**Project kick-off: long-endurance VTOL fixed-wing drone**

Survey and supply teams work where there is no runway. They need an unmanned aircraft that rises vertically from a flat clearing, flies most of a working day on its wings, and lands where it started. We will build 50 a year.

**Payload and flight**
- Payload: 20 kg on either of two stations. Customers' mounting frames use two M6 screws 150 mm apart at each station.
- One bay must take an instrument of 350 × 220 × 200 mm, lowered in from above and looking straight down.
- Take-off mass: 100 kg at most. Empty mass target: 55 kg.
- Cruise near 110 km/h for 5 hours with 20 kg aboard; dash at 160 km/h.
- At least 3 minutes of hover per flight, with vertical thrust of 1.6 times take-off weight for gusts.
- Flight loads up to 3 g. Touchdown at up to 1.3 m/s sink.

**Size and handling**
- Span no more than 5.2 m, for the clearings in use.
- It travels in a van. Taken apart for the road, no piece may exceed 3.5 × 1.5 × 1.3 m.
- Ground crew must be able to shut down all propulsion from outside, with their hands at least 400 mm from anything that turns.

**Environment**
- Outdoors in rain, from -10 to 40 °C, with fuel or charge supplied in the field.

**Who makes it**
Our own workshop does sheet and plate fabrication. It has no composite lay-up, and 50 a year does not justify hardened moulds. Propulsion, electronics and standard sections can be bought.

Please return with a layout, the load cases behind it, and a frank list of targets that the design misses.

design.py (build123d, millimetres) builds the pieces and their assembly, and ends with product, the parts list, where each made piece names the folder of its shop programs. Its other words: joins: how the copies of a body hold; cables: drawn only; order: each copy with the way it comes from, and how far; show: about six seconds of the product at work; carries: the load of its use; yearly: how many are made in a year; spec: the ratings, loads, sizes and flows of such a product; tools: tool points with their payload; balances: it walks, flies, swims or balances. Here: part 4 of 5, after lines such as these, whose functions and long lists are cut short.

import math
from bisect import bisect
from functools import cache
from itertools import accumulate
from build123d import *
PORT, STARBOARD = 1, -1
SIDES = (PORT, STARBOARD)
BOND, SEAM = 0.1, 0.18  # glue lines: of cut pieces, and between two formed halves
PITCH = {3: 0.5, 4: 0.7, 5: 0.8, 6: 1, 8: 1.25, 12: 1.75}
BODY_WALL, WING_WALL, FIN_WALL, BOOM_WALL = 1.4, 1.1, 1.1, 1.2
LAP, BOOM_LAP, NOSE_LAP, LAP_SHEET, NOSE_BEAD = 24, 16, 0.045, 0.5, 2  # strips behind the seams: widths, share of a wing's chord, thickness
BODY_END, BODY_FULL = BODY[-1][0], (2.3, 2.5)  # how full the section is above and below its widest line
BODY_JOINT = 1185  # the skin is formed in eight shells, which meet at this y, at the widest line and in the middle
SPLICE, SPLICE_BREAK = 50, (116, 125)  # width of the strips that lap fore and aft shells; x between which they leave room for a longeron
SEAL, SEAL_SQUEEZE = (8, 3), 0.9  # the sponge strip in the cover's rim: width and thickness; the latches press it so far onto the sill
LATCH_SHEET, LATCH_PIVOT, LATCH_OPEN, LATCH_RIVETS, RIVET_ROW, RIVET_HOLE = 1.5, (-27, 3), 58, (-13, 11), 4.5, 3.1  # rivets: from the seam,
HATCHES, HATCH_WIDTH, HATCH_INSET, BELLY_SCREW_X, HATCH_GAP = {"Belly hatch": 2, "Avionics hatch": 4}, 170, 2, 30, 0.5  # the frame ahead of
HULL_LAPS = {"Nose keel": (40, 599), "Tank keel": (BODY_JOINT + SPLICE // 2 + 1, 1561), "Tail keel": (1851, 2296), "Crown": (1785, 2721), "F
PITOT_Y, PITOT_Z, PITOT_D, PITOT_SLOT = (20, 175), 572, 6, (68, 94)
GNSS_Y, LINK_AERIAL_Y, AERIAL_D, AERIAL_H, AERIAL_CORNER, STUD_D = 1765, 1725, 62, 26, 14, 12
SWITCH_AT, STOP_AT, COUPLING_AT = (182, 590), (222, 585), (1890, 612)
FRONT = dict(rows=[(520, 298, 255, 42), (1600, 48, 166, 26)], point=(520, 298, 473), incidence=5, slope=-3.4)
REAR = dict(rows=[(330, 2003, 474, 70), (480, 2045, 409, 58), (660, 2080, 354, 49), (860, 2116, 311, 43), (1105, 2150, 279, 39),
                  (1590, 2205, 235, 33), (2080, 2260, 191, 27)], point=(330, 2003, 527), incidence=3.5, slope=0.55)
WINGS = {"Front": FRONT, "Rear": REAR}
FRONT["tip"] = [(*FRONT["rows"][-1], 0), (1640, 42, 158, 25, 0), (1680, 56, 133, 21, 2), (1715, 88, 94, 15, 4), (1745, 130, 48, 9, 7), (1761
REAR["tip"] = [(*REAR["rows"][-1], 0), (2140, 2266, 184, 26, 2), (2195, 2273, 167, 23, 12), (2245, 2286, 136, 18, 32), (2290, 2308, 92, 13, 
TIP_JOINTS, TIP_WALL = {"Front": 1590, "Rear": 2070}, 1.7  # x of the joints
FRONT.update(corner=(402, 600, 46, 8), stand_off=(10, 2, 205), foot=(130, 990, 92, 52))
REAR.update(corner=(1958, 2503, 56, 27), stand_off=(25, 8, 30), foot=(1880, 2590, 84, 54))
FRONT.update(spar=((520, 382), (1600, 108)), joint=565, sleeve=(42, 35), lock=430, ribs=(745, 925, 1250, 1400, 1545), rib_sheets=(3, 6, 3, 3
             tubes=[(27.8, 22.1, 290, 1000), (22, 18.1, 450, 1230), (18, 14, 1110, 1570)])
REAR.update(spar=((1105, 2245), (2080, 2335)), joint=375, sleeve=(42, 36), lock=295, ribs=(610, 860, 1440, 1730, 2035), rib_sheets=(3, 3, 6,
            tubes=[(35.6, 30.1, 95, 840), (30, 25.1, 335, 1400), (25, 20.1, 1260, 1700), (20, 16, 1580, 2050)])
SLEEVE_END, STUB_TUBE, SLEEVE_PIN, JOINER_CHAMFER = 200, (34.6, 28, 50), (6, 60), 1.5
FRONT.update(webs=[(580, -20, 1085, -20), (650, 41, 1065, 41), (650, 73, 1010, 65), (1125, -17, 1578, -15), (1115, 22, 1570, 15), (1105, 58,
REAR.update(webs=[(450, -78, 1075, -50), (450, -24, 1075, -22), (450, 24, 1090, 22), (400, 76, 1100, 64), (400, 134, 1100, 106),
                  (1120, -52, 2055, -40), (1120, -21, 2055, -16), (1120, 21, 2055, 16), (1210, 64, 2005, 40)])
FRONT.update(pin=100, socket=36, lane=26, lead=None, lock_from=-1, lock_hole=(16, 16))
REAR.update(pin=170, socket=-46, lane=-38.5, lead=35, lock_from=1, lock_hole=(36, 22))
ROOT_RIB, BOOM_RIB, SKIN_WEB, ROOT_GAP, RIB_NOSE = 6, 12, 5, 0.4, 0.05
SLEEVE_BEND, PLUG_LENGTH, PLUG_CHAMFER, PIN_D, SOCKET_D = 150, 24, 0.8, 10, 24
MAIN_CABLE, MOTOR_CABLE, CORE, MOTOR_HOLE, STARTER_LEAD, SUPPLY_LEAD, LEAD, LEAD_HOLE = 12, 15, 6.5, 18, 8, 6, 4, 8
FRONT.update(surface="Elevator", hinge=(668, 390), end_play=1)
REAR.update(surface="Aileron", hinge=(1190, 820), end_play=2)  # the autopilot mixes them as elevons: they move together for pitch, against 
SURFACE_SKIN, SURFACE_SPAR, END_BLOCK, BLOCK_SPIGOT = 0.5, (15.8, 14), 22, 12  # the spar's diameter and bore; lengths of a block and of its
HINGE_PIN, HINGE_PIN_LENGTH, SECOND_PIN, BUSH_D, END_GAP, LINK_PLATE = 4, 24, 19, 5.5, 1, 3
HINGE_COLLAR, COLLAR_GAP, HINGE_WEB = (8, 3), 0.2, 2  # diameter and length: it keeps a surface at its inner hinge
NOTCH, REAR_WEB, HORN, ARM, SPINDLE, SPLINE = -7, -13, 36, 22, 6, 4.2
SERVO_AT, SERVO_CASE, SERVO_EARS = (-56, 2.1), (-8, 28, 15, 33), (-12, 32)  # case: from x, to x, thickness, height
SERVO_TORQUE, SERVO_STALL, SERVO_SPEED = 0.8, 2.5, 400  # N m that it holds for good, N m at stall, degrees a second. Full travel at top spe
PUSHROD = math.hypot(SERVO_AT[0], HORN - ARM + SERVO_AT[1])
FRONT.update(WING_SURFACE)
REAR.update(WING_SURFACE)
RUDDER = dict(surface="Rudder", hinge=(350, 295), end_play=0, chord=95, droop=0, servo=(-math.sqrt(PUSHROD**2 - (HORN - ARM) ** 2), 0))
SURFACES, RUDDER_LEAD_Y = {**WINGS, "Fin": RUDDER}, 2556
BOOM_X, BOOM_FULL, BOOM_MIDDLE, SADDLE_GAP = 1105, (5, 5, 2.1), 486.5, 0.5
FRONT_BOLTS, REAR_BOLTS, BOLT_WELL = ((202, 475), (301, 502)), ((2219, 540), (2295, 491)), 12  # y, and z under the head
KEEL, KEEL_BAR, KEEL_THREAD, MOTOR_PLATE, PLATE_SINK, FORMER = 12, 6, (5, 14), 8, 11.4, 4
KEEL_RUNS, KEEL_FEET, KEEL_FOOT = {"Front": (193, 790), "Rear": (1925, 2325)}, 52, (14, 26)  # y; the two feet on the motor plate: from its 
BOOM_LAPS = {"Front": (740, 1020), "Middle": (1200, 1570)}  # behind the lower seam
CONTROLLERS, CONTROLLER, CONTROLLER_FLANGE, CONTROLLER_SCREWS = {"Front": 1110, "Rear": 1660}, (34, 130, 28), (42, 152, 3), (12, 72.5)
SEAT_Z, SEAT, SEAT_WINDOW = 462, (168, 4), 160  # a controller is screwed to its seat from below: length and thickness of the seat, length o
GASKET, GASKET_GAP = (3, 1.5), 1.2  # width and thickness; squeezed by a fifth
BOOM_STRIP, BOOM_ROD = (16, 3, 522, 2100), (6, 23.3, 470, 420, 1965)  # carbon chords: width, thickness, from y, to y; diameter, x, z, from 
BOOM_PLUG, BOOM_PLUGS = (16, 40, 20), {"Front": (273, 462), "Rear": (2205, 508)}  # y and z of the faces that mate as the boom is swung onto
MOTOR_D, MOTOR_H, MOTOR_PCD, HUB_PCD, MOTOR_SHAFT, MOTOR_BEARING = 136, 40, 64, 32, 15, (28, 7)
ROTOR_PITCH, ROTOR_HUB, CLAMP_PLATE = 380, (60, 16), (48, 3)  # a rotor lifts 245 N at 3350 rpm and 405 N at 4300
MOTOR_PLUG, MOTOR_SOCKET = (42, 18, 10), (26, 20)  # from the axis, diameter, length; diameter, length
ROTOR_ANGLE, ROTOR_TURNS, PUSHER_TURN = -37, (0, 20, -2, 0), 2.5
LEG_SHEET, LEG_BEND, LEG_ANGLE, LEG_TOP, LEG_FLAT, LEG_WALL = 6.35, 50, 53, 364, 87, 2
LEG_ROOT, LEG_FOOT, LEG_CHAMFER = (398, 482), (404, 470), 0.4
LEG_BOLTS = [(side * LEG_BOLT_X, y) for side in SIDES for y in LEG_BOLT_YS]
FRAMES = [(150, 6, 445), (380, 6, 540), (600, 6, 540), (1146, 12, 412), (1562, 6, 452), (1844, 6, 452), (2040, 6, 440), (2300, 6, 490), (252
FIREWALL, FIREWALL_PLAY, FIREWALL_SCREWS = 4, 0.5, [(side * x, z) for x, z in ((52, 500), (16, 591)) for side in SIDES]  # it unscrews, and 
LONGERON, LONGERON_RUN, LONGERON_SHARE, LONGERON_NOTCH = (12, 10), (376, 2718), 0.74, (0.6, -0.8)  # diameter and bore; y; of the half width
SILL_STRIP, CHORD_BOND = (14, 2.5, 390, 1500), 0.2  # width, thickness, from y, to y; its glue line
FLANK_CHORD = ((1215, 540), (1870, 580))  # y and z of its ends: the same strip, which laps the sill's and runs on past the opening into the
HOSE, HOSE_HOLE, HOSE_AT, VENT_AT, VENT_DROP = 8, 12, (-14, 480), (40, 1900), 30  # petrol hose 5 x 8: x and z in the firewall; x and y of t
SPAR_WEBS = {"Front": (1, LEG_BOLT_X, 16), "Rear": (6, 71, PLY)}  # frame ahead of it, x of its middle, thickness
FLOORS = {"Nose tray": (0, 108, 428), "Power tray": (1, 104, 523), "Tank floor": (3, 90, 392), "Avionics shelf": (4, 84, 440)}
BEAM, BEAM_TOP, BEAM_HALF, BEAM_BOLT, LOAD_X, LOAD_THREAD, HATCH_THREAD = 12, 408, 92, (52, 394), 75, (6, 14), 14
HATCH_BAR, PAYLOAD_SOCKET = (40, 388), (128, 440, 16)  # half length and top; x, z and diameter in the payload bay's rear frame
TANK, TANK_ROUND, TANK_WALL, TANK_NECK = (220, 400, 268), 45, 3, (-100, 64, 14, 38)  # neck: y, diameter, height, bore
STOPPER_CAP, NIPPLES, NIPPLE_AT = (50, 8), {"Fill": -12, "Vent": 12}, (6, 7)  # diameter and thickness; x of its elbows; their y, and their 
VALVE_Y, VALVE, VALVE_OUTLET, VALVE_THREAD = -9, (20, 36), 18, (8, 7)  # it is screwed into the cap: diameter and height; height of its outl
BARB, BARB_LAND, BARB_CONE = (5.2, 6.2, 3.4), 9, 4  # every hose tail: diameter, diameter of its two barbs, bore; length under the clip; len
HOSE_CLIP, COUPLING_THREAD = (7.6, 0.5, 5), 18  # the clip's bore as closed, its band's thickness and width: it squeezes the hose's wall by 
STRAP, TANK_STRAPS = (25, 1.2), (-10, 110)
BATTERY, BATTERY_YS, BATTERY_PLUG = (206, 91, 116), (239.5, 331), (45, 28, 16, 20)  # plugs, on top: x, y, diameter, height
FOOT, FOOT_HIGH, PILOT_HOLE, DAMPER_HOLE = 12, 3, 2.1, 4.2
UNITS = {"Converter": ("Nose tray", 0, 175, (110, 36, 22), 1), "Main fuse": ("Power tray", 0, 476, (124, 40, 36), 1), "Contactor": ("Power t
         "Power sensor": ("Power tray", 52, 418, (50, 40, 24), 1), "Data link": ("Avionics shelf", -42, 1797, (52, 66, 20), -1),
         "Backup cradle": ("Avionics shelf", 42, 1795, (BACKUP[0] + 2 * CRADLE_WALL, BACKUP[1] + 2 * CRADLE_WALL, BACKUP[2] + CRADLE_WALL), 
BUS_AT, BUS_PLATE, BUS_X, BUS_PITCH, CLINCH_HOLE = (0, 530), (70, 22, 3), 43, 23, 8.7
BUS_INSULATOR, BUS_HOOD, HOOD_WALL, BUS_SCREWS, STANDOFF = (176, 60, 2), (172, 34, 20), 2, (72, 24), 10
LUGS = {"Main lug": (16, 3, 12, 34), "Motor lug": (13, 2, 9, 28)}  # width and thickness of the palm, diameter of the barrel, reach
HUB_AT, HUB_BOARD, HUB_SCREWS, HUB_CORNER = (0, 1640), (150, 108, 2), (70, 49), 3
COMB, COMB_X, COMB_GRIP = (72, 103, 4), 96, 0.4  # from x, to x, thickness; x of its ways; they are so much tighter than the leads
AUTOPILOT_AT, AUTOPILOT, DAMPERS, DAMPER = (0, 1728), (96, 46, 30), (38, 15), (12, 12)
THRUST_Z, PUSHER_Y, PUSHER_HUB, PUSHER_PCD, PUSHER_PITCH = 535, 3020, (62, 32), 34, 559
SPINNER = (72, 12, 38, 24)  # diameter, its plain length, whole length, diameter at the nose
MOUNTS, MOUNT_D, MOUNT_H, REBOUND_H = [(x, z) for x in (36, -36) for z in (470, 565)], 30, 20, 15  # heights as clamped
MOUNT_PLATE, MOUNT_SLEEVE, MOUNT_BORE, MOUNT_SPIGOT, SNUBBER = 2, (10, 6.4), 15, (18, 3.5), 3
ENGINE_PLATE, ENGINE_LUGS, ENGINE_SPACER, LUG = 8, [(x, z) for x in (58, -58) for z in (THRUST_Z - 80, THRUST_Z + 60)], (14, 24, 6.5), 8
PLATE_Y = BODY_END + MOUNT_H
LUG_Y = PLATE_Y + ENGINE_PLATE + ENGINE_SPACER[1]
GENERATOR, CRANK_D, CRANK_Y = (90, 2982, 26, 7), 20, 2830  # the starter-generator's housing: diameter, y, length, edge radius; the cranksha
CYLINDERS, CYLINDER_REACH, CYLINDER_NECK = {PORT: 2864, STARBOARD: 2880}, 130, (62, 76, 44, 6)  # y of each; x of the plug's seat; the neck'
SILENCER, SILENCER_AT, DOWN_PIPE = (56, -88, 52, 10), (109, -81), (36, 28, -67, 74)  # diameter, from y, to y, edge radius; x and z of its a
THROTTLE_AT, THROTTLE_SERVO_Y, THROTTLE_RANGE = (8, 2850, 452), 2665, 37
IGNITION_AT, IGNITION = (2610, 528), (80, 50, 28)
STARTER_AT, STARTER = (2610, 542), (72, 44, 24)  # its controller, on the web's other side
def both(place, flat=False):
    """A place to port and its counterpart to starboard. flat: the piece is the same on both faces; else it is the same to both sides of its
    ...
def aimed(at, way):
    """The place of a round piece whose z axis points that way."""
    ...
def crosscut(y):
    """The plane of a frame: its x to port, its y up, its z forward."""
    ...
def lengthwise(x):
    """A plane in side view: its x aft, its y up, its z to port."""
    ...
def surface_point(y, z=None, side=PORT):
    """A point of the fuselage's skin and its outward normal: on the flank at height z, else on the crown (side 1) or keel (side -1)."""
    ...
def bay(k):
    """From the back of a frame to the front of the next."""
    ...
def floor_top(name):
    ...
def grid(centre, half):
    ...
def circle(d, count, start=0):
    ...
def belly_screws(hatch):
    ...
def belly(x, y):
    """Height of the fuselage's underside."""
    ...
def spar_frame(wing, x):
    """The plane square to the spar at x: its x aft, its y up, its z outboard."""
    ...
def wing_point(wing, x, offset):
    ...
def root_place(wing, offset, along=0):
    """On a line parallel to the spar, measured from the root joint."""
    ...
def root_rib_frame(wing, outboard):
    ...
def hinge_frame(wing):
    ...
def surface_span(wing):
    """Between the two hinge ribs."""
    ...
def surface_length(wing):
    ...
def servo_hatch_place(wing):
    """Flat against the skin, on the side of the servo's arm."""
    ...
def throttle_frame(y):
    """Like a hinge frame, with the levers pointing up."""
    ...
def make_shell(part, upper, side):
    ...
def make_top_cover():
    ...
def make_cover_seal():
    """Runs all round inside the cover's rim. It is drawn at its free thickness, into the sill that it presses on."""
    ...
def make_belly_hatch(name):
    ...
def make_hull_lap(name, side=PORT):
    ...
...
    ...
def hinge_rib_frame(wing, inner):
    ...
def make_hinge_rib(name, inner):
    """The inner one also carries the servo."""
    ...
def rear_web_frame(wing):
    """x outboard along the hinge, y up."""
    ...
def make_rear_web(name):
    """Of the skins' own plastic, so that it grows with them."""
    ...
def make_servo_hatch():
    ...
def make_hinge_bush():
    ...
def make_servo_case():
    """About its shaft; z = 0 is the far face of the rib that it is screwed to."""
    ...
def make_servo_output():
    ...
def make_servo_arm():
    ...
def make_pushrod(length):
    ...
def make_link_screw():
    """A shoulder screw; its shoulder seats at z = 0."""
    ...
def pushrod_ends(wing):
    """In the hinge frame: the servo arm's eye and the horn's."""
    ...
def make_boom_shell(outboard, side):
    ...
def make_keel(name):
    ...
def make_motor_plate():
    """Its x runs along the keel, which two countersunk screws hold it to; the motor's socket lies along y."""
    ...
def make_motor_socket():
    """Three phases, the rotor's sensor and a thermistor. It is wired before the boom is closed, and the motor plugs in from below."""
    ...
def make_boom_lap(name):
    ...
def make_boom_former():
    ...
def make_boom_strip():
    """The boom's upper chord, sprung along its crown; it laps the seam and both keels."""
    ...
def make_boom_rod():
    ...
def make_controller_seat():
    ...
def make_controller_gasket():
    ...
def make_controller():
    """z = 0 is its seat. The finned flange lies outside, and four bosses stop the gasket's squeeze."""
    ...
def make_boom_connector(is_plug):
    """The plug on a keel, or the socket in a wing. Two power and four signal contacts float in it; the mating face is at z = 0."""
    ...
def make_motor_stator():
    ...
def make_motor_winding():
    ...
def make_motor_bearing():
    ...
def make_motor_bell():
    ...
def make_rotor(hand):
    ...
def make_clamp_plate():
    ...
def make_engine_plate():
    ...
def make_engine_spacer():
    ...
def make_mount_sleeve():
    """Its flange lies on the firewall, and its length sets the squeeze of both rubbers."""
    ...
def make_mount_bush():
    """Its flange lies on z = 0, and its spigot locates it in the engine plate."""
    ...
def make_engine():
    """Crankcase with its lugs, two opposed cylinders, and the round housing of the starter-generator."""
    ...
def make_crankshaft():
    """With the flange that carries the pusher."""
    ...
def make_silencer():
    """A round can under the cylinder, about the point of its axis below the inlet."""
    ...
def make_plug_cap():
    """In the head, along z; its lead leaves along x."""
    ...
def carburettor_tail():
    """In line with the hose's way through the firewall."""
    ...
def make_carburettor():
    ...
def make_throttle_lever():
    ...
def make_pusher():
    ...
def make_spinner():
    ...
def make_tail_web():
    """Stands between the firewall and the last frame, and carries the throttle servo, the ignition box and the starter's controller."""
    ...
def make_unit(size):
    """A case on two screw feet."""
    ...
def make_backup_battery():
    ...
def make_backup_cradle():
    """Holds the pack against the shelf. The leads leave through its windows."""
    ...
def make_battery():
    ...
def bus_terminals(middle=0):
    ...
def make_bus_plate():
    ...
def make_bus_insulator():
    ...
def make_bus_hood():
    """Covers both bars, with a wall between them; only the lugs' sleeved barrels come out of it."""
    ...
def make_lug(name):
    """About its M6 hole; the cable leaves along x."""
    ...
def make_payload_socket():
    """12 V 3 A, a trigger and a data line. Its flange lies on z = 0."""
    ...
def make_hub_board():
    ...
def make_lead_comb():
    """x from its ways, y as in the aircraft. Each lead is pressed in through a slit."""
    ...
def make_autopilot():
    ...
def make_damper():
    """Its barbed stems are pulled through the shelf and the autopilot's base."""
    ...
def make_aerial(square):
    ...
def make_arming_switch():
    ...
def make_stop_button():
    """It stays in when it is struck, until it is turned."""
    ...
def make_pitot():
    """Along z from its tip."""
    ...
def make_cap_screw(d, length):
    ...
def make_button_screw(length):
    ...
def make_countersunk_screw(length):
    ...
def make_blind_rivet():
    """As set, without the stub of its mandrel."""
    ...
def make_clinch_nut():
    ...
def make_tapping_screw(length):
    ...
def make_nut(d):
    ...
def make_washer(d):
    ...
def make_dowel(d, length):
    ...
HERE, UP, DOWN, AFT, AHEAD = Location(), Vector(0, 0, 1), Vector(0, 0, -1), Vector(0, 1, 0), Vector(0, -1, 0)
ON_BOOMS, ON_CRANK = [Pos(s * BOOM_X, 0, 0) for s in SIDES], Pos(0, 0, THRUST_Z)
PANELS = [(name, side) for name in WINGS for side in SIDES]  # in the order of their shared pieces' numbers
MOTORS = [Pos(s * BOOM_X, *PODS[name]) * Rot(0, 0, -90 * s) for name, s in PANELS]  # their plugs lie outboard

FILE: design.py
BELLS, ON_SHAFT = [Pos(m.position) * Rot(0, 0, ROTOR_ANGLE + turn) for m, turn in zip(MOTORS, ROTOR_TURNS)], ON_CRANK * Rot(0, PUSHER_TURN, 0)
HUBS = [b * Pos(0, 0, -MOTOR_H - ROTOR_HUB[1] / 2) for b in BELLS]
CONTROLS = [Pos(s * BOOM_X, y, SEAT_Z) for y in CONTROLLERS.values() for s in SIDES]
TANK_AT, PACKS_AT = Vector(0, sum(bay(3)) / 2, floor_top("Tank floor")), [Vector(0, y, floor_top("Nose tray")) for y in BATTERY_YS]
STOPPER_AT, VENT = TANK_AT + (0, TANK_NECK[0], TANK[2] + TANK_NECK[2]), Vector(*VENT_AT, belly(*VENT_AT))
BUS, UNDER_SHELF = Pos(*BUS_AT, floor_top("Power tray") + STANDOFF), Pos(0, 0, FLOORS["Avionics shelf"][2]) * Rot(0, 180, 0)
BOARD, PILOT = UNDER_SHELF * Pos(*HUB_AT, STANDOFF), UNDER_SHELF * Pos(*AUTOPILOT_AT, DAMPER[1])
BARS = [BUS * Pos(s * BUS_X, 0, BUS_INSULATOR[2]) * Rot(0, 0, 90 - 90 * s) for s in SIDES]  # plus to port, minus to starboard
TERMINALS = [[bar * Pos(x, y, BUS_PLATE[2]) for x, y in bus_terminals()] for bar in BARS]
LUG_PLACES = {"Main lug": [row[2] for row in TERMINALS], "Motor lug": [Pos(at.position) * Rot(0, 0, 90) for row in TERMINALS for at in row[:2]]}
BUS_POSTS, BOARD_POSTS = [BUS * Pos(*p) for p in grid((0, 0), BUS_SCREWS)], [BOARD * Pos(*p) for p in grid((0, 0), HUB_SCREWS)]
IGNITION_PLACE = Plane((THROTTLE_AT[0] - LINK_PLATE, *IGNITION_AT), x_dir=(0, 1, 0), z_dir=(-1, 0, 0)).location
STARTER_PLACE = lengthwise(THROTTLE_AT[0]).location * Pos(*STARTER_AT)
ON_SKIN = [surface_point(GNSS_Y), surface_point(LINK_AERIAL_Y, side=-1), surface_point(*SWITCH_AT, STARBOARD), surface_point(*COUPLING_AT, STARBOARD), surface_point(*STOP_AT, STARBOARD)]
PAYLOAD_PLACE = aimed((PAYLOAD_SOCKET[0], FRAMES[3][0], PAYLOAD_SOCKET[1]), AHEAD)
BOOM_JOINTS = [Pos(s * (BOOM_X - (KEEL + BOOM_PLUG[0]) / 2 - BOND), *BOOM_PLUGS[name]) * Rot(0, 180 * (name == "Rear"), 0) for name, s in PANELS]
BEAM_BOLTS = [(Vector(s * BEAM_BOLT[0], y, BEAM_BOLT[1]), way, BEAM + FRAMES[k][1]) for k, y, way in ((2, beam_y(0) + BEAM, AFT), (3, beam_y(1), AHEAD)) for s in SIDES]
WASHER = 1.6
ON_MOUNTS = [aimed((x, BODY_END, z), AFT) for x, z in MOUNTS]
TAILS = {**{name: Pos(STOPPER_AT) * place for name, place in tank_tails().items()}, "Carburettor": carburettor_tail(), "Coupling": aimed(ON_SKIN[3][0] - ON_SKIN[3][1] * COUPLING_THREAD, -ON_SKIN[3][1])}


def unit_place(name):
    floor, x, y, _, way = UNITS[name]
    return Pos(x, y, floor_top(floor)) if way > 0 else UNDER_SHELF * Pos(-x, y)


def unit(name):
    return unit_place(name) * make_unit(UNITS[name][3])


def on_wings(place, flat=False):
    """Four copies or more: front port, front starboard, rear port, rear starboard. place gives one or several places on a port wing."""
    found = [place(wing) for wing in WINGS.values()]
    found = [[both(p, flat) for p in (f if isinstance(f, list) else [f])] for f in found]
    return [pair[side] for pairs in found for side in (0, 1) for pair in pairs]


def on_surfaces(place):
    """On the wings, and then on the rudder."""
    found = place(RUDDER)
    return on_wings(place) + (found if isinstance(found, list) else [found])


def on_mounts(z, way=UP):
    """So far behind the firewall."""
    return [mount * aimed((0, 0, z), way) for mount in ON_MOUNTS]


def panel_nut_places():
    """With their corners along the hull, where its skin is flattest. The nose is rounder, and its nut sits deeper."""
    return [Plane(at - normal * (BODY_WALL + (0.3 if at.Y > BODY_JOINT else 0.4)), x_dir=AFT - normal * normal.Y, z_dir=-normal).location for at, normal in ON_SKIN]


def clip_places():
    """On the land of each hose tail, with the ear upward."""
    tails = map(Plane, TAILS.values())
    return [Plane(tail.from_local_coords((0, 0, BARB_LAND / 2)), x_dir=UP - tail.z_dir * tail.z_dir.Z, z_dir=tail.z_dir).location for tail in tails]


def hinged(wing, x=0, y=0, z=0, turn=0):
    return hinge_frame(wing).location * Pos(x, y, z) * Rot(0, 0, turn)


def on_surface(wing, z):
    return hinged(wing, z=z, turn=-wing["droop"])


def surface_place(wing):
    return on_surface(wing, END_GAP + LINK_PLATE + surface_length(wing) / 2)


def block_places(wing):
    return [surface_place(wing) * Rot(turn, 0, 0) * Pos(0, 0, -surface_length(wing) / 2) for turn in (0, 180)]


def horn_place(wing):
    return on_surface(wing, END_GAP + LINK_PLATE / 2)


def cap_place(wing):
    return horn_place(wing) * Pos(0, 0, surface_length(wing) + LINK_PLATE)


def far_end(wing):
    """The outer hinge, looking inboard."""
    return on_surface(wing, surface_span(wing)) * Rot(180, 0, 0)


def collar_place(wing):
    return on_surface(wing, -LINK_PLATE - COLLAR_GAP - HINGE_COLLAR[1])


def surface_pins(wing):
    play = wing["end_play"]
    return [collar_place(wing), on_surface(wing, END_GAP) * Pos(SECOND_PIN, 0), far_end(wing) * Pos(0, 0, -LINK_PLATE - play), far_end(wing) * Pos(SECOND_PIN, 0, END_GAP + play)]


def rod_place(wing):
    a, b = pushrod_ends(wing)
    return hinged(wing, *a, math.degrees(math.atan2(b.Y - a.Y, b.X - a.X)))


def servos():
    return [*on_surfaces(lambda w: hinged(w, *w["servo"])), throttle_frame(THROTTLE_SERVO_Y).location]


def servo_arms():
    return [*on_surfaces(lambda w: hinged(w, *w["servo"], turn=-90)), throttle_frame(THROTTLE_SERVO_Y).location * Rot(0, 0, -90)]


def link_eyes():
    seat = END_GAP + LINK_PLATE
    return [*on_surfaces(lambda w: [hinged(w, p.X, p.Y, seat) for p in pushrod_ends(w)]), *(throttle_frame(y).location * Pos(0, -ARM, seat) for y in (THROTTLE_SERVO_Y, THROTTLE_AT[1]))]


def spar(name, k):
    return copies(make_spar_tube(name, k), both(spar_frame(WINGS[name], WINGS[name]["tubes"][k][2])))


def rib(name, k):
    return copies(make_rib(name, k), both(spar_frame(WINGS[name], WINGS[name]["ribs"][k]), flat=True))


def skin_web(name, k):
    return copies(make_skin_web(name, k), both(skin_web_frame(WINGS[name], k)[0], flat=True))


def boom_bolt(bolts, k, way):
    return [aimed((s * BOOM_X, *bolts[k]), way) for s in SIDES]


def copies(piece, places):
    return [place * piece for place in places]


if __name__ == "__main__":
    assembly = Compound(children=[
        HERE * make_shell("Fore", True, PORT),  # Fore port upper shell-1
        HERE * make_shell("Fore", False, PORT),  # Fore port lower shell-1
        HERE * make_shell("Fore", True, STARBOARD),  # Fore starboard upper shell-1
        HERE * make_shell("Fore", False, STARBOARD),  # Fore starboard lower shell-1
        HERE * make_shell("Aft", True, PORT),  # Aft port upper shell-1
        HERE * make_shell("Aft", False, PORT),  # Aft port lower shell-1
        HERE * make_shell("Aft", True, STARBOARD),  # Aft starboard upper shell-1
        HERE * make_shell("Aft", False, STARBOARD),  # Aft starboard lower shell-1
        HERE * make_top_cover(),  # Top cover-1
        HERE * make_cover_seal(),  # Cover seal-1
        HERE * make_belly_hatch("Belly hatch"),  # Belly hatch-1
        HERE * make_belly_hatch("Avionics hatch"),  # Avionics hatch-1
        HERE * make_hull_lap("Nose keel"),  # Nose keel lap-1
        HERE * make_hull_lap("Tank keel"),  # Tank keel lap-1
        HERE * make_hull_lap("Tail keel"),  # Tail keel lap-1
        HERE * make_hull_lap("Crown"),  # Crown lap-1
        HERE * make_hull_lap("Flank", PORT),  # Port flank lap-1
        HERE * make_hull_lap("Flank", STARBOARD),  # Starboard flank lap-1
        HERE * make_splice("Belly"),  # Belly splice-1
        HERE * make_splice("lower", PORT),  # Port lower splice-1
        HERE * make_splice("upper", PORT),  # Port upper splice-1
        HERE * make_splice("lower", STARBOARD),  # Starboard lower splice-1
        HERE * make_splice("upper", STARBOARD),  # Starboard upper splice-1
        *copies(make_hatch_latch(), latch_seats(0)),  # Cover latch
        *copies(make_latch_lever(), lever_places()),  # Latch lever
        *copies(make_latch_keeper(), latch_seats(1)),  # Latch keeper
        *copies(make_blind_rivet(), rivet_places(0, LATCH_SHEET) + rivet_places(1, LATCH_SHEET)),  # Latch rivet
        *copies(make_button_screw(12), [aimed((x, y, belly(abs(x) - 4, y) - 0.05), DOWN) for hatch in HATCHES for x, y in belly_screws(hatch)]),  # Hatch screw
        HERE * make_frame(0),  # Frame A-1
        HERE * make_frame(1),  # Frame B-1
        HERE * make_frame(2),  # Frame C-1
        HERE * make_frame(3),  # Frame D-1
        HERE * make_frame(4),  # Frame E-1
        HERE * make_frame(5),  # Frame F-1
        HERE * make_frame(6),  # Frame G-1
        HERE * make_frame(7),  # Frame H-1
        HERE * make_frame(8),  # Frame I-1
        HERE * make_firewall(),  # Firewall-1
        HERE * make_firewall_grommet(),  # Firewall grommet-1
        *copies(make_hose_grommet(), [aimed((HOSE_AT[0], BODY_END, HOSE_AT[1]), AFT), aimed(VENT + DOWN * 1.3, DOWN)]),  # Hose grommet
        HERE * make_tail_ring(),  # Tail ring-1
        *copies(make_cap_screw(5, 12), [aimed((x, BODY_END, z), AFT) for x, z in FIREWALL_SCREWS]),  # Firewall screw
        HERE * make_longeron(PORT),  # Port longeron-1
        HERE * make_longeron(STARBOARD),  # Starboard longeron-1
        HERE * make_sill_strip(PORT),  # Port sill strip-1
        HERE * make_sill_strip(STARBOARD),  # Starboard sill strip-1
        HERE * make_flank_chord(PORT),  # Port flank chord-1
        HERE * make_flank_chord(STARBOARD),  # Starboard flank chord-1
        HERE * make_floor("Nose tray"),  # Nose tray-1
        HERE * make_floor("Power tray"),  # Power tray-1
        HERE * make_floor("Tank floor"),  # Tank floor-1
        HERE * make_floor("Avionics shelf"),  # Avionics shelf-1
        HERE * make_tail_web(),  # Tail web-1
        HERE * make_front_spar_web(PORT),  # Front port spar web-1
        HERE * make_front_spar_web(STARBOARD),  # Front starboard spar web-1
        *copies(make_rear_spar_web(), both(lengthwise(SPAR_WEBS["Rear"][1]), flat=True)),  # Rear spar web
        HERE * make_sleeve("Front"),  # Front sleeve-1
        HERE * make_stub_tube(PORT),  # Port stub tube-1
        HERE * make_stub_tube(STARBOARD),  # Starboard stub tube-1
        *copies(make_dowel(*SLEEVE_PIN), map(sleeve_pin_place, SIDES)),  # Sleeve pin
        HERE * make_sleeve("Rear"),  # Rear sleeve-1
        *copies(make_root_rib("Front", -1), both(root_rib_frame(FRONT, -1), flat=True)),  # Front stub rib

        *copies(make_root_rib("Rear", -1), both(root_rib_frame(REAR, -1), flat=True)),  # Rear stub rib
        *copies(make_root_gasket("Front"), both(root_gasket_frame(FRONT), flat=True)),  # Front root gasket
        *copies(make_root_gasket("Rear"), both(root_gasket_frame(REAR), flat=True)),  # Rear root gasket
        *copies(make_root_connector(False), on_wings(lambda w: root_place(w, w["socket"]))),  # Root socket
        HERE * make_load_beam(0),  # Front load beam-1
        HERE * make_load_beam(1),  # Rear load beam-1
        HERE * make_hatch_bar(0),  # Front hatch bar-1
        HERE * make_hatch_bar(1),  # Rear hatch bar-1
        PAYLOAD_PLACE * make_payload_socket(),  # Payload socket-1
        *copies(make_cap_screw(6, 30), [aimed(at, way) for at, way, _ in BEAM_BOLTS[:2]]),  # Front beam bolt
        *copies(make_cap_screw(6, 35), [aimed(at, way) for at, way, _ in BEAM_BOLTS[2:]]),  # Rear beam bolt
        *copies(make_washer(6), [aimed(at - way * grip, -way) for at, way, grip in BEAM_BOLTS]),  # Beam washer
        *copies(make_nut(6), [aimed(at - way * (grip + WASHER), -way) for at, way, grip in BEAM_BOLTS]),  # Beam nut

        HERE * make_leg_bow(),  # Leg bow-1
        *copies(make_foot_shoe(), both(leg_frame()[0].location * Pos(leg_frame()[1], sum(LEG_FOOT) / 2) * Rot(90, 0, 0))),  # Foot shoe
        *copies(make_leg_spacer(), [Pos(x, y, LEG_TOP) for x, y in LEG_BOLTS]),  # Leg spacer
        *copies(make_cap_screw(8, 45), [aimed((x, y, LEG_TOP - LEG_SHEET), DOWN) for x, y in LEG_BOLTS]),  # Leg bolt
        HERE * make_fin_skin(PORT),  # Port fin skin-1
        HERE * make_fin_skin(STARBOARD),  # Starboard fin skin-1
        HERE * make_fin_core(),  # Fin core-1
        HERE * make_fin_sole(),  # Fin sole-1
        hinge_rib_frame(RUDDER, True).location * make_hinge_rib("Fin", True),  # Fin servo rib-1
        hinge_rib_frame(RUDDER, False).location * make_hinge_rib("Fin", False),  # Fin hinge rib-1
        surface_place(RUDDER) * make_surface("Fin"),  # Rudder-1
        surface_place(RUDDER) * make_surface_spar("Fin"),  # Rudder spar-1
        surface_place(RUDDER) * make_surface_core("Fin"),  # Rudder core-1
        *copies(make_end_block(RUDDER), block_places(RUDDER)),  # Rudder block
        horn_place(RUDDER) * make_surface_end(RUDDER, True),  # Rudder horn-1
        cap_place(RUDDER) * make_surface_end(RUDDER, False),  # Rudder cap-1

        HERE * make_wing_skin("Front", True, PORT),  # Front port upper skin-1
        HERE * make_wing_skin("Front", False, PORT),  # Front port lower skin-1
        HERE * make_wing_skin("Front", True, STARBOARD),  # Front starboard upper skin-1
        HERE * make_wing_skin("Front", False, STARBOARD),  # Front starboard lower skin-1
        HERE * make_nose_lap("Front", PORT),  # Front port nose lap-1
        HERE * make_nose_lap("Front", STARBOARD),  # Front starboard nose lap-1
        HERE * make_tip("Front", PORT),  # Front port tip-1
        HERE * make_tip("Front", STARBOARD),  # Front starboard tip-1
        *spar("Front", 0),  # Front joiner
        *spar("Front", 1),  # Front spar A
        *spar("Front", 2),  # Front spar B
        *copies(make_joiner_plug("Front"), both(spar_frame(FRONT, FRONT["lock"]))),  # Front joiner plug
        *copies(make_cap_screw(6, 25), both(lock_place(FRONT, STUB_TUBE[0] / 2))),  # Front lock screw
        *copies(make_root_rib("Front", 1), both(root_rib_frame(FRONT, 1), flat=True)),  # Front root rib
        *rib("Front", 0),  # Front rib A
        *rib("Front", 1),  # Front rib B
        *rib("Front", 2),  # Front rib C
        *rib("Front", 3),  # Front rib D
        *rib("Front", 4),  # Front rib E
        *skin_web("Front", 0),  # Front skin web A
        *skin_web("Front", 1),  # Front skin web B
        *skin_web("Front", 2),  # Front skin web C
        *skin_web("Front", 3),  # Front skin web D
        *skin_web("Front", 4),  # Front skin web E
        *skin_web("Front", 5),  # Front skin web F
        HERE * make_boom_rib("Front", PORT),  # Front port boom rib-1
        HERE * make_boom_rib("Front", STARBOARD),  # Front starboard boom rib-1
        *copies(make_hinge_rib("Front", True), both(hinge_rib_frame(FRONT, True), flat=True)),  # Front servo rib
        *copies(make_hinge_rib("Front", False), both(hinge_rib_frame(FRONT, False), flat=True)),  # Front hinge rib
        *copies(make_rear_web("Front"), both(rear_web_frame(FRONT), flat=True)),  # Front hinge web
        *copies(make_surface("Front"), both(surface_place(FRONT), flat=True)),  # Elevator
        *copies(make_surface_spar("Front"), both(surface_place(FRONT), flat=True)),  # Elevator spar
        *copies(make_surface_core("Front"), both(surface_place(FRONT), flat=True)),  # Elevator core

        HERE * make_wing_skin("Rear", True, PORT),  # Rear port upper skin-1
        HERE * make_wing_skin("Rear", False, PORT),  # Rear port lower skin-1
        HERE * make_wing_skin("Rear", True, STARBOARD),  # Rear starboard upper skin-1
        HERE * make_wing_skin("Rear", False, STARBOARD),  # Rear starboard lower skin-1
        HERE * make_nose_lap("Rear", PORT),  # Rear port nose lap-1
        HERE * make_nose_lap("Rear", STARBOARD),  # Rear starboard nose lap-1
        HERE * make_tip("Rear", PORT),  # Rear port tip-1
        HERE * make_tip("Rear", STARBOARD),  # Rear starboard tip-1
        *spar("Rear", 0),  # Rear joiner
        *spar("Rear", 1),  # Rear spar A
        *spar("Rear", 2),  # Rear spar B
        *spar("Rear", 3),  # Rear spar C
        *copies(make_joiner_plug("Rear"), both(spar_frame(REAR, REAR["lock"]))),  # Rear joiner plug
        *copies(make_cap_screw(6, 30), both(lock_place(REAR, REAR["sleeve"][0] / 2))),  # Rear lock screw
        *copies(make_root_rib("Rear", 1), both(root_rib_frame(REAR, 1), flat=True)),  # Rear root rib
        *rib("Rear", 0),  # Rear rib A
        *rib("Rear", 1),  # Rear rib B
        *rib("Rear", 2),  # Rear rib C
        *rib("Rear", 3),  # Rear rib D
        *rib("Rear", 4),  # Rear rib E
        *skin_web("Rear", 0),  # Rear skin web A
        *skin_web("Rear", 1),  # Rear skin web B
        *skin_web("Rear", 2),  # Rear skin web C
        *skin_web("Rear", 3),  # Rear skin web D
        *skin_web("Rear", 4),  # Rear skin web E
        *skin_web("Rear", 5),  # Rear skin web F
        *skin_web("Rear", 6),  # Rear skin web G
        *skin_web("Rear", 7),  # Rear skin web H
        *skin_web("Rear", 8),  # Rear skin web I
        HERE * make_boom_rib("Rear", PORT),  # Rear port boom rib-1
        HERE * make_boom_rib("Rear", STARBOARD),  # Rear starboard boom rib-1
        *copies(make_tube(LEAD_HOLE - BOND, LEAD + 1.5, BOOM_RIB + 4), both(aimed(wing_point(REAR, BOOM_X, REAR["lead"]), (1, 0, 0)) * Pos(0, 0, -BOOM_RIB / 2 - 2))),  # Cable grommet
        *copies(make_hinge_rib("Rear", True), both(hinge_rib_frame(REAR, True), flat=True)),  # Rear servo rib
        *copies(make_hinge_rib("Rear", False), both(hinge_rib_frame(REAR, False), flat=True)),  # Rear hinge rib
        *copies(make_rear_web("Rear"), both(rear_web_frame(REAR), flat=True)),  # Rear hinge web
        *copies(make_surface("Rear"), both(surface_place(REAR), flat=True)),  # Aileron
        *copies(make_surface_spar("Rear"), both(surface_place(REAR), flat=True)),  # Aileron spar
        *copies(make_surface_core("Rear"), both(surface_place(REAR), flat=True)),  # Aileron core

        *copies(make_dowel(PIN_D, 30), on_wings(lambda w: root_place(w, w["pin"], -12))),  # Locating pin
        *copies(make_root_connector(True), on_wings(lambda w: root_place(w, w["socket"]))),  # Root plug
        *copies(make_end_block(FRONT), on_wings(block_places)),  # Surface block
        *copies(make_surface_end(FRONT, True), on_wings(horn_place, flat=True)),  # Surface horn
        *copies(make_surface_end(FRONT, False), on_wings(cap_place, flat=True)),  # Surface cap
        *copies(make_dowel(HINGE_PIN, HINGE_PIN_LENGTH), on_surfaces(surface_pins)),  # Surface pin
        *copies(make_hinge_bush(), on_surfaces(lambda w: [hinged(w), far_end(w)])),  # Hinge bush
        *copies(make_tube(HINGE_COLLAR[0], HINGE_PIN + BOND / 2, HINGE_COLLAR[1]), on_surfaces(collar_place)),  # Hinge collar
        *copies(make_servo_hatch(), [*on_wings(servo_hatch_place, flat=True), servo_hatch_place(RUDDER).location]),  # Servo hatch
        *copies(make_servo_case(), servos()),  # Servo case
        *copies(make_servo_output(), servo_arms()),  # Servo output
        *copies(make_servo_arm(), servo_arms()),  # Servo arm
        *copies(make_cap_screw(3, 6), [arm * Pos(0, 0, END_GAP + LINK_PLATE) for arm in servo_arms()]),  # Arm screw
        *copies(make_cap_screw(3, 6), [s * aimed((x, 0, -LINK_PLATE - 2.5), DOWN) for s in servos() for x in SERVO_EARS]),  # Servo screw
        *copies(make_pushrod(PUSHROD), on_surfaces(rod_place)),  # Pushrod
        throttle_frame(THROTTLE_AT[1]).location * Pos(0, -ARM, pushrod_ends(FRONT)[0].Z) * make_pushrod(THROTTLE_AT[1] - THROTTLE_SERVO_Y),  # Throttle rod-1
        *copies(make_link_screw(), link_eyes()),  # Link screw

        ON_BOOMS[0] * make_boom_shell(1, PORT),  # Port outer boom shell-1
        ON_BOOMS[0] * make_boom_shell(-1, PORT),  # Port inner boom shell-1
        ON_BOOMS[1] * make_boom_shell(1, STARBOARD),  # Starboard outer boom shell-1
        ON_BOOMS[1] * make_boom_shell(-1, STARBOARD),  # Starboard inner boom shell-1
        *copies(make_keel("Front"), ON_BOOMS),  # Front keel
        *copies(make_keel("Rear"), ON_BOOMS),  # Rear keel
        *copies(make_cap_screw(6, 30), boom_bolt(FRONT_BOLTS, 0, UP) + boom_bolt(REAR_BOLTS, 1, DOWN)),  # Short boom bolt
        *copies(make_cap_screw(6, 50), boom_bolt(FRONT_BOLTS, 1, UP) + boom_bolt(REAR_BOLTS, 0, UP)),  # Long boom bolt
        *copies(make_boom_connector(True), BOOM_JOINTS),  # Boom connector
        *copies(make_boom_connector(False), BOOM_JOINTS),  # Boom socket
        *copies(make_controller(), CONTROLS),  # Motor controller
        *copies(make_controller_seat(), CONTROLS),  # Controller seat
        *copies(make_controller_gasket(), [c * Pos(0, 0, -GASKET_GAP) for c in CONTROLS]),  # Controller gasket
        *copies(make_cap_screw(3, 8), [c * aimed((x, y, -GASKET_GAP - CONTROLLER_FLANGE[2]), DOWN) for c in CONTROLS for x, y in grid((0, 0), CONTROLLER_SCREWS)]),  # Controller screw
        *copies(make_boom_former(), [c * Pos(0, 0, BOOM_MIDDLE - SEAT_Z) * crosscut(s * (SEAT[0] + FORMER) / 2).location for c in CONTROLS for s in SIDES]),  # Boom former
        *copies(make_boom_strip(), ON_BOOMS),  # Boom strip
        *copies(make_boom_rod(), [on * aimed((s * BOOM_ROD[1], BOOM_ROD[3], BOOM_ROD[2]), AFT) for on in ON_BOOMS for s in SIDES]),  # Boom rod
        *copies(make_boom_lap("Front"), ON_BOOMS),  # Front boom lap
        *copies(make_boom_lap("Middle"), ON_BOOMS),  # Middle boom lap
        *copies(make_motor_plate(), MOTORS),  # Motor plate
        *copies(make_countersunk_screw(20), [m * aimed((s * KEEL_FEET, 0, PLATE_SINK / 2 - 5.6), DOWN) for m in MOTORS for s in SIDES]),  # Keel screw
        *copies(make_motor_socket(), [m * Pos(0, MOTOR_PLUG[0]) for m in MOTORS]),  # Motor socket
        *copies(make_motor_stator(), MOTORS),  # Motor stator
        *copies(make_motor_winding(), MOTORS),  # Motor winding
        *copies(make_motor_bearing(), [m * Pos(0, 0, z) for m in MOTORS for z in (-9, -30)]),  # Motor bearing
        *copies(make_motor_bell(), BELLS),  # Motor bell
        *copies(make_cap_screw(5, 12), [m * aimed((x, y, -5), DOWN) for m in MOTORS for x, y in circle(MOTOR_PCD, 4, 45)]),  # Motor screw
        *copies(make_rotor(-1), (HUBS[0], HUBS[3])),  # Clockwise rotor
        *copies(make_rotor(1), (HUBS[1], HUBS[2])),  # Anticlockwise rotor
        *copies(make_clamp_plate(), [h * Pos(0, 0, -ROTOR_HUB[1] / 2) for h in HUBS]),  # Clamp plate
        *copies(make_cap_screw(4, 25), [h * aimed((x, y, -ROTOR_HUB[1] / 2 - CLAMP_PLATE[1]), DOWN) for h in HUBS for x, y in circle(HUB_PCD, 4)]),  # Rotor screw

        *copies(make_mount_sleeve(), on_mounts(0)),  # Mount sleeve
        *copies(make_tube(MOUNT_D, MOUNT_BORE, MOUNT_H - 2 * MOUNT_PLATE), on_mounts(MOUNT_PLATE)),  # Mount rubber
        *copies(make_mount_bush(), on_mounts(MOUNT_H, DOWN)),  # Mount bush
        *copies(make_mount_bush(), on_mounts(MOUNT_H + ENGINE_PLATE)),  # Rebound bush
        *copies(make_tube(MOUNT_D, MOUNT_BORE, REBOUND_H - MOUNT_PLATE - SNUBBER), on_mounts(MOUNT_H + ENGINE_PLATE + MOUNT_PLATE)),  # Rebound rubber
        *copies(make_tube(MOUNT_D, MOUNT_SLEEVE[1], SNUBBER), on_mounts(MOUNT_H + ENGINE_PLATE + REBOUND_H, DOWN)),  # Snubbing washer
        *copies(make_cap_screw(6, 55), on_mounts(MOUNT_H + ENGINE_PLATE + REBOUND_H)),  # Mount screw
        *copies(make_clinch_nut(), on_mounts(-FIREWALL, DOWN)),  # Mount nut
        HERE * make_engine_plate(),  # Engine plate-1
        *copies(make_engine_spacer(), [aimed((x, PLATE_Y + ENGINE_PLATE, z), AFT) for x, z in ENGINE_LUGS]),  # Engine spacer
        *copies(make_cap_screw(6, 50), [aimed((x, LUG_Y + LUG, z), AFT) for x, z in ENGINE_LUGS]),  # Engine bolt
        *copies(make_nut(6), [aimed((x, PLATE_Y, z), AHEAD) for x, z in ENGINE_LUGS]),  # Engine nut
        ON_CRANK * make_engine(),  # Engine-1
        ON_SHAFT * make_crankshaft(),  # Crankshaft-1
        *copies(make_silencer(), [ON_CRANK * Pos(s * SILENCER_AT[0], y, SILENCER_AT[1]) for s, y in CYLINDERS.items()]),  # Silencer
        *copies(make_plug_cap(), [Plane((s * CYLINDER_REACH, y, THRUST_Z), x_dir=AFT, z_dir=(s, 0, 0)).location for s, y in CYLINDERS.items()]),  # Plug cap
        ON_CRANK * make_carburettor(),  # Carburettor-1
        throttle_frame(THROTTLE_AT[1]).location * Rot(0, 0, -90) * make_throttle_lever(),  # Throttle lever-1
        ON_SHAFT * crosscut(PUSHER_Y + PUSHER_HUB[1] / 2).location * make_pusher(),  # Pusher-1
        ON_SHAFT * Pos(0, PUSHER_Y + PUSHER_HUB[1], 0) * Rot(-90, 0, 0) * make_spinner(),  # Spinner-1
        *copies(make_cap_screw(5, 55), [ON_SHAFT * aimed((x, PUSHER_Y + PUSHER_HUB[1] + SPINNER[1], z), AFT) for x, z in circle(PUSHER_PCD, 6)]),  # Pusher bolt
        IGNITION_PLACE * make_unit(IGNITION),  # Ignition box-1
        STARTER_PLACE * make_unit(STARTER),  # Starter controller-1
        *copies(make_cap_screw(3, 6), [place * Pos(s * (size[0] + FOOT) / 2, 0, FOOT_HIGH) for place, size in ((IGNITION_PLACE, IGNITION), (STARTER_PLACE, STARTER)) for s in SIDES]),  # Web screw

        Pos(TANK_AT) * make_tank(),  # Tank-1
        Pos(STOPPER_AT) * make_tank_stopper(),  # Tank stopper-1
        Pos(STOPPER_AT) * make_stopper_cap(),  # Stopper cap-1
        Pos(STOPPER_AT + (0, VALVE_Y, STOPPER_CAP[1])) * make_fuel_valve(),  # Fuel valve-1
        aimed(*ON_SKIN[3]) * make_fuel_coupling(),  # Fuel coupling-1
        *copies(make_hose_clip(), clip_places()),  # Hose clip
        *copies(make_tank_strap(), [Pos(TANK_AT + AFT * y) for y in TANK_STRAPS]),  # Tank strap
        *copies(make_battery(), map(Pos, PACKS_AT)),  # Battery
        *copies(make_battery_strap(), map(Pos, PACKS_AT)),  # Battery strap
        unit("Converter"),  # Converter-1
        unit("Main fuse"),  # Main fuse-1
        unit("Contactor"),  # Contactor-1
        unit("Power sensor"),  # Power sensor-1
        unit("Data link"),  # Data link-1
        unit_place("Backup cradle") * make_backup_cradle(),  # Backup cradle-1
        unit_place("Backup cradle") * make_backup_battery(),  # Backup battery-1
        *copies(make_tapping_screw(9.5), [unit_place(name) * Pos(s * (size[0] + FOOT) / 2, 0, FOOT_HIGH) for name, (*_, size, _) in UNITS.items() for s in SIDES]),  # Unit screw
        BUS * make_bus_insulator(),  # Bus insulator-1
        *copies(make_bus_plate(), BARS),  # Bus plate
        *copies(make_clinch_nut(), [at * aimed((0, 0, -BUS_PLATE[2]), DOWN) for row in TERMINALS for at in row]),  # Bus nut
        *copies(make_lug("Main lug"), LUG_PLACES["Main lug"]),  # Main lug
        *copies(make_lug("Motor lug"), LUG_PLACES["Motor lug"]),  # Motor lug
        *copies(make_cap_screw(6, 10), [at * Pos(0, 0, LUGS[name][1]) for name, places in LUG_PLACES.items() for at in places]),  # Bus screw
        BUS * Pos(0, 0, BUS_INSULATOR[2]) * make_bus_hood(),  # Bus hood-1
        *copies(make_tapping_screw(22), [p * Pos(0, 0, BUS_INSULATOR[2] + HOOD_WALL) for p in BUS_POSTS]),  # Hood screw
        BOARD * make_hub_board(),  # Hub board-1
        *copies(make_tube(6, 3.2, STANDOFF), [p * Pos(0, 0, -STANDOFF) for p in BUS_POSTS + BOARD_POSTS]),  # Standoff
        *copies(make_tapping_screw(19), [p * Pos(0, 0, HUB_BOARD[2]) for p in BOARD_POSTS]),  # Standoff screw
        *copies(make_lead_comb(), both(Pos(COMB_X, 0, floor_top("Avionics shelf") + COMB[2] / 2), flat=True)),  # Lead comb
        *copies(make_damper(), [UNDER_SHELF * Pos(x, y) for x, y in grid(AUTOPILOT_AT, DAMPERS)]),  # Damper
        PILOT * make_autopilot(),  # Autopilot-1
        Plane(ON_SKIN[0][0] + ON_SKIN[0][1] * 0.02, x_dir=AFT.cross(ON_SKIN[0][1]), z_dir=ON_SKIN[0][1]).location * make_aerial(True),  # Satellite aerial-1
        aimed(ON_SKIN[1][0] + ON_SKIN[1][1] * 0.02, ON_SKIN[1][1]) * make_aerial(False),  # Link aerial-1
        aimed(*ON_SKIN[2]) * make_arming_switch(),  # Arming switch-1
        aimed(*ON_SKIN[4]) * make_stop_button(),  # Stop button-1
        *copies(make_nut(12), panel_nut_places()),  # Panel nut
        aimed((0, PITOT_Y[0], PITOT_Z), AFT) * make_pitot(),  # Pitot probe-1
    ])


# ================================================================ the product
HANDS = ("port", "starboard")
PAINT, BLACK, BARE = "#e6e7e9 paint", "#1b1b1d paint", "aluminium"
ALLOY = "aluminium 6061-T6"


def some(name, *numbers):
    return [f"{name}-{k}" for k in numbers]


def first(name, count, group=0):
    """The copies of a piece that comes in sets of count."""
    return some(name, *range(group * count + 1, (group + 1) * count + 1))


def hand(side):
    return HANDS[side == STARBOARD]


def made(material, finish, *names, **more):
    return {name: {"folder": name.lower().replace(" ", "_"), "material": material, "finish": finish, **more} for name in names}


def standard(designation, *names, **more):
    return {name: {"bought": designation, **more} for name in names}


def bought(name, what, finish, material, grams, **more):
    return {name: {"bought": what, "finish": finish, "material": material, "grams": grams, **more}}


def thread(d, start, end, male=False):
    return {"male": male, "d": d, "pitch": PITCH[d], "from": list(start), "to": list(end)}


def plate_thread(x, y):
    return thread(3, *((x, y, s * LINK_PLATE / 2) for s in SIDES))


def carbon(name, what, volume):
    return bought(name, what, "#202124 plastic", "carbon fibre", round(volume * 1.55e-3))


def carbon_tube(name, d, bore, length):
    return carbon(name, f"roll-wrapped carbon tube {d} x {bore} x {length}", math.pi / 4 * (d * d - bore * bore) * length)


def carbon_strip(name, width, thickness, start, end):
    return carbon(name, f"pultruded carbon strip {width} x {thickness} x {end - start}", width * thickness * (end - start))


def glass(name, what, width, length):
    return bought(name, f"{what} {width} x {LAP_SHEET} x {length}", "#cfd8c0 plastic", "glass fibre", round(width * LAP_SHEET * length * 1.8e-3))


def film(name, width, length):
    return bought(name, f"polyester film strip {width} x {LAP_SHEET} x {length}", "clear", "PET", round(width * LAP_SHEET * length * 1.4e-3))


def web_names(name):
    return [f"{name} skin web {letter}" for letter in "ABCDEFGHI"[:len(WINGS[name]["webs"])]]


def tube_names(name):
    return [f"{name} joiner", *(f"{name} spar {letter}" for letter in "ABC"[:len(WINGS[name]["tubes"]) - 1])]


MOTOR = "brushless outrunner motor 136 x 40, 101 V 8.5 kW, with its plug"
ENGINE = "two-stroke twin petrol engine 170 cc, 17 N m, direct drive, with brushless starter-generator"

LAP_NAMES = {**{f"{name} lap": run for name, run in HULL_LAPS.items() if name != "Flank"}, **{f"{h.title()} flank lap": HULL_LAPS["Flank"] for h in HANDS}}
SPLICES = {"Belly splice": 240, **{f"{h.title()} {half} splice": length for h in HANDS for half, length in (("lower", 62), ("upper", 90))}}  # their lengths
SERVO, LATCH = f"sealed digital servo 12 V, {SERVO_TORQUE} N m continuous, {SERVO_STALL} N m at stall", "low-profile over-centre latch 54 x 18 with its keeper"
MOUNT, REBOUND = "bonded sandwich isolator 30 x 20 for M6, chloroprene, load half with its sleeve", "bonded sandwich isolator 30 x 15 for M6, chloroprene, rebound half with its snubbing washer"
STOPPER = "expanding fuel tank stopper with felt pickup, vent valve, level sender and barbed tails for hose 5 x 8"
FRAME_NAMES = [f"Frame {letter}" for letter in "ABCDEFGHI"]
PIECES = {
    **made("PET", PAINT, *(f"{part} {h} {half} shell" for part in ("Fore", "Aft") for h in HANDS for half in ("upper", "lower")), "Top cover", *HATCHES, "Port fin skin", "Starboard fin skin", "Servo hatch",
           *(f"{name} {hand(side)} {half} skin" for name, side in PANELS for half in ("upper", "lower")), *(f"{h.title()} {half} boom shell" for h in HANDS for half in ("outer", "inner"))),
    **made("PA12", PAINT, *(f"{name} {hand(side)} tip" for name, side in PANELS)),
    **made("PA12", "white plastic", "Surface block", "Rudder block"),
    **made("plywood", "plywood", *FRAME_NAMES, *FLOORS, "Rear spar web", "Fin core", "Boom former",
           *(f"{name} {part}" for name in WINGS for part in ("stub rib", "root rib", *(f"rib {letter}" for letter in "ABCDE")))),
    **made("PET", "clear", "Front hinge web", "Rear hinge web"),
    **made("foam", "#d9d2b0 plastic", *web_names("Front"), *web_names("Rear"), *(f"{wing['surface']} core" for wing in SURFACES.values())),  # rigid PET foam
    **made("foam", "black rubber", "Front root gasket", "Rear root gasket"),  # closed-cell sponge
    **made(ALLOY, PAINT, "Front hinge rib", "Rear hinge rib", "Fin hinge rib", "Surface cap", "Rudder cap"),
    **{k: v for name, wing in SURFACES.items() for k, v in made(ALLOY, PAINT, f"{name} servo rib", threads=[plate_thread(wing["servo"][0] + x, wing["servo"][1]) for x in SERVO_EARS]).items()},
    **made(ALLOY, PAINT, "Surface horn", threads=[plate_thread(*horn_eye(FRONT))]),
    **made(ALLOY, PAINT, "Rudder horn", threads=[plate_thread(*horn_eye(RUDDER))]),
    **made(ALLOY, BARE, "Firewall", "Tail ring", "Tail web", "Controller seat", "Leg spacer", "Motor plate", *(f"{name} {part}" for name in WINGS for part in ("sleeve", "keel", "load beam", "hatch bar", "joiner plug")),
           *(f"{name} {hand(side)} boom rib" for name, side in PANELS), *(f"Front {h} spar web" for h in HANDS)),
    **made(ALLOY, "#1b1b1d anodised aluminium", "Engine plate", "Engine spacer", "Spinner", "Clamp plate"),
    **made("PET", PAINT, "Elevator", "Aileron", "Rudder"),
    **made("aluminium 7075-T6", "#d4d5d8 paint", "Leg bow"),
    **made("rubber EPDM", "#c9cacc rubber", "Foot shoe", "Fin sole"),
    **made("rubber EPDM", "black rubber", "Controller gasket", "Lead comb"),
    **made("HDPE", "white plastic", "Tank"),
    **made("copper", "tin", "Bus plate"),
    **made("PC V0", "clear", "Bus insulator"),
    **made("PA12", "dark grey plastic", "Bus hood", "Backup cradle"),  # the flame-retardant grade
    **made("FR4", "green", "Hub board"),
    **{k: v for h in HANDS for k, v in carbon_tube(f"{h.title()} longeron", *LONGERON, LONGERON_RUN[1] - LONGERON_RUN[0]).items()},
    **{k: v for h in HANDS for k, v in carbon_strip(f"{h.title()} sill strip", *SILL_STRIP).items()},
    **{k: v for h in HANDS for k, v in carbon_strip(f"{h.title()} flank chord", *SILL_STRIP[:2], *(y for y, _ in FLANK_CHORD)).items()},
    **{k: v for name, length in SPLICES.items() for k, v in glass(name, "glass-epoxy strip", SPLICE, length).items()},
    **{k: v for h in HANDS for k, v in carbon_tube(f"{h.title()} stub tube", *STUB_TUBE[:2], round(stub_tube_length())).items()},
    **{k: v for name, (start, end) in LAP_NAMES.items() for k, v in glass(name, "glass-epoxy strip", LAP, end - start).items()},
    **{k: v for name, (start, end) in BOOM_LAPS.items() for k, v in glass(f"{name} boom lap", "glass-epoxy strip", BOOM_LAP, end - start).items()},
    **{k: v for name, side in PANELS for k, v in film(f"{name} {hand(side)} nose lap", 30, TIP_JOINTS[name] - WINGS[name]["joint"]).items()},
    **carbon_strip("Boom strip", *BOOM_STRIP),
    **carbon("Boom rod", f"pultruded carbon rod {BOOM_ROD[0]} x {BOOM_ROD[4] - BOOM_ROD[3]}", math.pi / 4 * BOOM_ROD[0] ** 2 * (BOOM_ROD[4] - BOOM_ROD[3])),
    **{k: v for name, wing in WINGS.items() for i, tube in enumerate(tube_names(name)) for k, v in carbon_tube(tube, *wing["tubes"][i][:2], tube_length(wing, i)).items()},
    **{k: v for wing in SURFACES.values() for k, v in carbon_tube(f"{wing['surface']} spar", *SURFACE_SPAR, round(between_blocks(wing))).items()},
    **bought("Cover seal", f"self-adhesive closed-cell sponge seal strip {SEAL[0]} x {SEAL[1]} x 3200", "black rubber", "foam", 14),
    **bought("Motor stator", MOTOR, BLACK, "steel", 620),
    **bought("Motor winding", MOTOR, "copper", "copper", 330),
    **bought("Motor bearing", MOTOR, "steel", "steel", 16),
    **bought("Motor bell", MOTOR, BLACK, "aluminium", 500, threads=[thread(4, (x, y, -MOTOR_H), (x, y, 8 - MOTOR_H)) for x, y in circle(HUB_PCD, 4)]),
    **bought("Clockwise rotor", "carbon propeller 40 x 15 CW", "#151517 plastic", "carbon fibre", 300),
    **bought("Anticlockwise rotor", "carbon propeller 40 x 15 CCW", "#151517 plastic", "carbon fibre", 300),
    **bought("Motor controller", "sealed brushless speed controller 24S 120 V 160 A with opto-isolated pulse input, isolated CAN port and mounting flange", "dark grey paint", "aluminium", 400),
    **bought("Engine", ENGINE, "aluminium", "aluminium", 3400),
    **bought("Crankshaft", ENGINE, "steel", "steel", 700, threads=[thread(5, (x, PUSHER_Y, z), (x, GENERATOR[1] + GENERATOR[2] + 1, z)) for x, z in circle(PUSHER_PCD, 6)]),
    **bought("Silencer", ENGINE, "aluminium", "aluminium", 190),
    **bought("Plug cap", ENGINE, "steel", "steel", 45),
    **bought("Carburettor", ENGINE, "aluminium", "aluminium", 170),
    **bought("Throttle lever", ENGINE, "brass", "brass", 12, threads=[thread(3, (ARM, 0, END_GAP + LINK_PLATE), (ARM, 0, END_GAP))]),
    **bought("Pusher", "laminated beech pusher propeller 38 x 22", "#c98a3e paint", "beech", 520),
    **bought("Ignition box", "twin spark ignition module 12 V 1 A with speed output", "steel", "steel", 190),
    **bought("Starter controller", "starter-generator controller, 3S 80 A for starting, 14 V 250 W regulated output", "aluminium", "aluminium", 160),
    **bought("Mount sleeve", MOUNT, "aluminium", "aluminium", 8),
    **bought("Mount rubber", MOUNT, "black rubber", "rubber CR", 12),
    **bought("Mount bush", MOUNT, "aluminium", "aluminium", 3.5),
    **bought("Rebound bush", REBOUND, "aluminium", "aluminium", 3.5),
    **bought("Rebound rubber", REBOUND, "black rubber", "rubber CR", 7.5),
    **bought("Snubbing washer", REBOUND, "aluminium", "aluminium", 5.5),
    **bought("Servo case", SERVO, "dark grey paint", "aluminium", 44),
    **bought("Servo output", SERVO, "steel", "steel", 4, threads=[thread(3, (0, 0, END_GAP + LINK_PLATE - 0.2), (0, 0, END_GAP + LINK_PLATE - 8))]),
    **bought("Servo arm", "splined servo arm 22", "aluminium", "aluminium", 2, threads=[thread(3, (ARM, 0, END_GAP + LINK_PLATE), (ARM, 0, END_GAP))]),
    **bought("Pushrod", "M3 pushrod with ball links, 58", "steel", "steel", 6),
    **bought("Throttle rod", "M3 pushrod with ball links, 185", "steel", "steel", 12),
    **bought("Link screw", "shoulder screw 4 x 4.4 M3", "steel", "steel", 1, threads=[thread(3, (0, 0, 0), (0, 0, -LINK_PLATE), male=True)]),
    **bought("Hinge bush", "flanged polymer bush 4 x 5.5 x 3.75", "light grey plastic", "acetal (POM)", 0.1),
    **bought("Hinge collar", "brass spacer 8 x 4 x 3", "brass", "brass", 1),
    **bought("Cover latch", LATCH, "stainless steel", "stainless steel 304", 5),
    **bought("Latch lever", LATCH, "stainless steel", "stainless steel 304", 12),
    **bought("Latch rivet", "blind rivet 3 x 6, dome, aluminium, grip 1.5 to 3.5", "aluminium", "aluminium", 0.3, set=True),
    **bought("Latch keeper", LATCH, "stainless steel", "stainless steel 304", 4),
    **bought("Root socket", "blind-mate connector socket, 2 x 150 A and 8 signals", "black plastic", "PA6-GF30", 28),
    **bought("Root plug", "blind-mate connector plug, 2 x 150 A and 8 signals", "black plastic", "PA6-GF30", 30),
    **bought("Boom connector", "floating blind-mate connector plug, 2 x 150 A and 4 signals", "yellow plastic", "PA6", 22),
    **bought("Boom socket", "floating blind-mate connector socket, 2 x 150 A and 4 signals", "yellow plastic", "PA6", 20),
    **bought("Motor socket", "blind-mate connector socket, 3 x 150 A and 4 signals", "black plastic", "PA6-GF30", 24),
    **bought("Payload socket", "circular connector socket 16 mm, 8 x 5 A", "steel", "steel", 16),
    **bought("Main lug", "sleeved tube lug 35 mm2 M6", "tin", "copper", 15),
    **bought("Motor lug", "sleeved tube lug 16 mm2 M6", "tin", "copper", 7),
    **bought("Battery", "lithium polymer battery pack 12S 44.4 V 22 Ah 25C with protection, thermistor and anti-spark plugs", "#2b3a55 plastic", "lithium polymer", 4650),
    **bought("Backup battery", "lithium polymer battery pack 3S 11.1 V 4 Ah 30C with protection, thermistor, built-in 12 V charger, remote switch input and fused starter lead", "#2b3a55 plastic", "lithium polymer", 320),
    **bought("Main fuse", "bolted fuse 125 V 500 A in its covered holder", "black plastic", "PA6", 150),
    **bought("Contactor", "sealed DC contactor 500 A with precharge, coil 12 V 0.4 A", "black plastic", "PA6-GF30", 430),
    **bought("Power sensor", "Hall current and voltage sensor 120 V 500 A with two thermistor inputs, 5 V", "black plastic", "PA6", 75),
    **bought("Converter", "dual DC-DC converter 120 V to 12 V 15 A with a fuse at the end of its lead", "aluminium", "aluminium", 170),
    **bought("Data link", "data-link radio 12 V 12 W with three switched outputs of its own", "aluminium", "aluminium", 110),
    **bought("Autopilot", "autopilot with inertial sensors, barometer, two CAN ports and two supply inputs, 5 V 5 W", "dark grey plastic", "ABS", 95),
    **bought("Damper", "rubber damper 12 x 12 with barbed stems", "black rubber", "rubber", 1.5),
    **bought("Satellite aerial", "RTK satellite receiver with aerial and compass, 5 V", "black plastic", "ASA", 70, threads=[thread(STUD_D, (0, 0, 0), (0, 0, -14), male=True)]),
    **bought("Link aerial", "low-profile data-link aerial", "white plastic", "ASA", 60, threads=[thread(STUD_D, (0, 0, 0), (0, 0, -14), male=True)]),
    **bought("Arming switch", "sealed three-position three-pole key switch 12 mm, 24 V 3 A", "steel", "steel", 22, threads=[thread(STUD_D, (0, 0, 0), (0, 0, -26), male=True)]),
    **bought("Stop button", "sealed latching three-pole stop button 12 mm, normally closed, 24 V 3 A", "red plastic", "PA6", 12, threads=[thread(STUD_D, (0, 0, 0), (0, 0, -26), male=True)]),
    **bought("Pitot probe", "pitot-static probe with pressure sensor, 5 V", "aluminium", "aluminium", 18),
    **bought("Tank stopper", STOPPER, "black rubber", "rubber NBR", 65),
    **bought("Stopper cap", STOPPER, "aluminium", "aluminium", 45, threads=[thread(VALVE_THREAD[0], (0, VALVE_Y, STOPPER_CAP[1]), (0, VALVE_Y, 0))]),
    **bought("Fuel coupling", "dry-break fuelling coupling M12 with barbed tail for hose 5 x 8", "aluminium", "aluminium", 12, threads=[thread(STUD_D, (0, 0, 0), (0, 0, -COUPLING_THREAD), male=True)]),
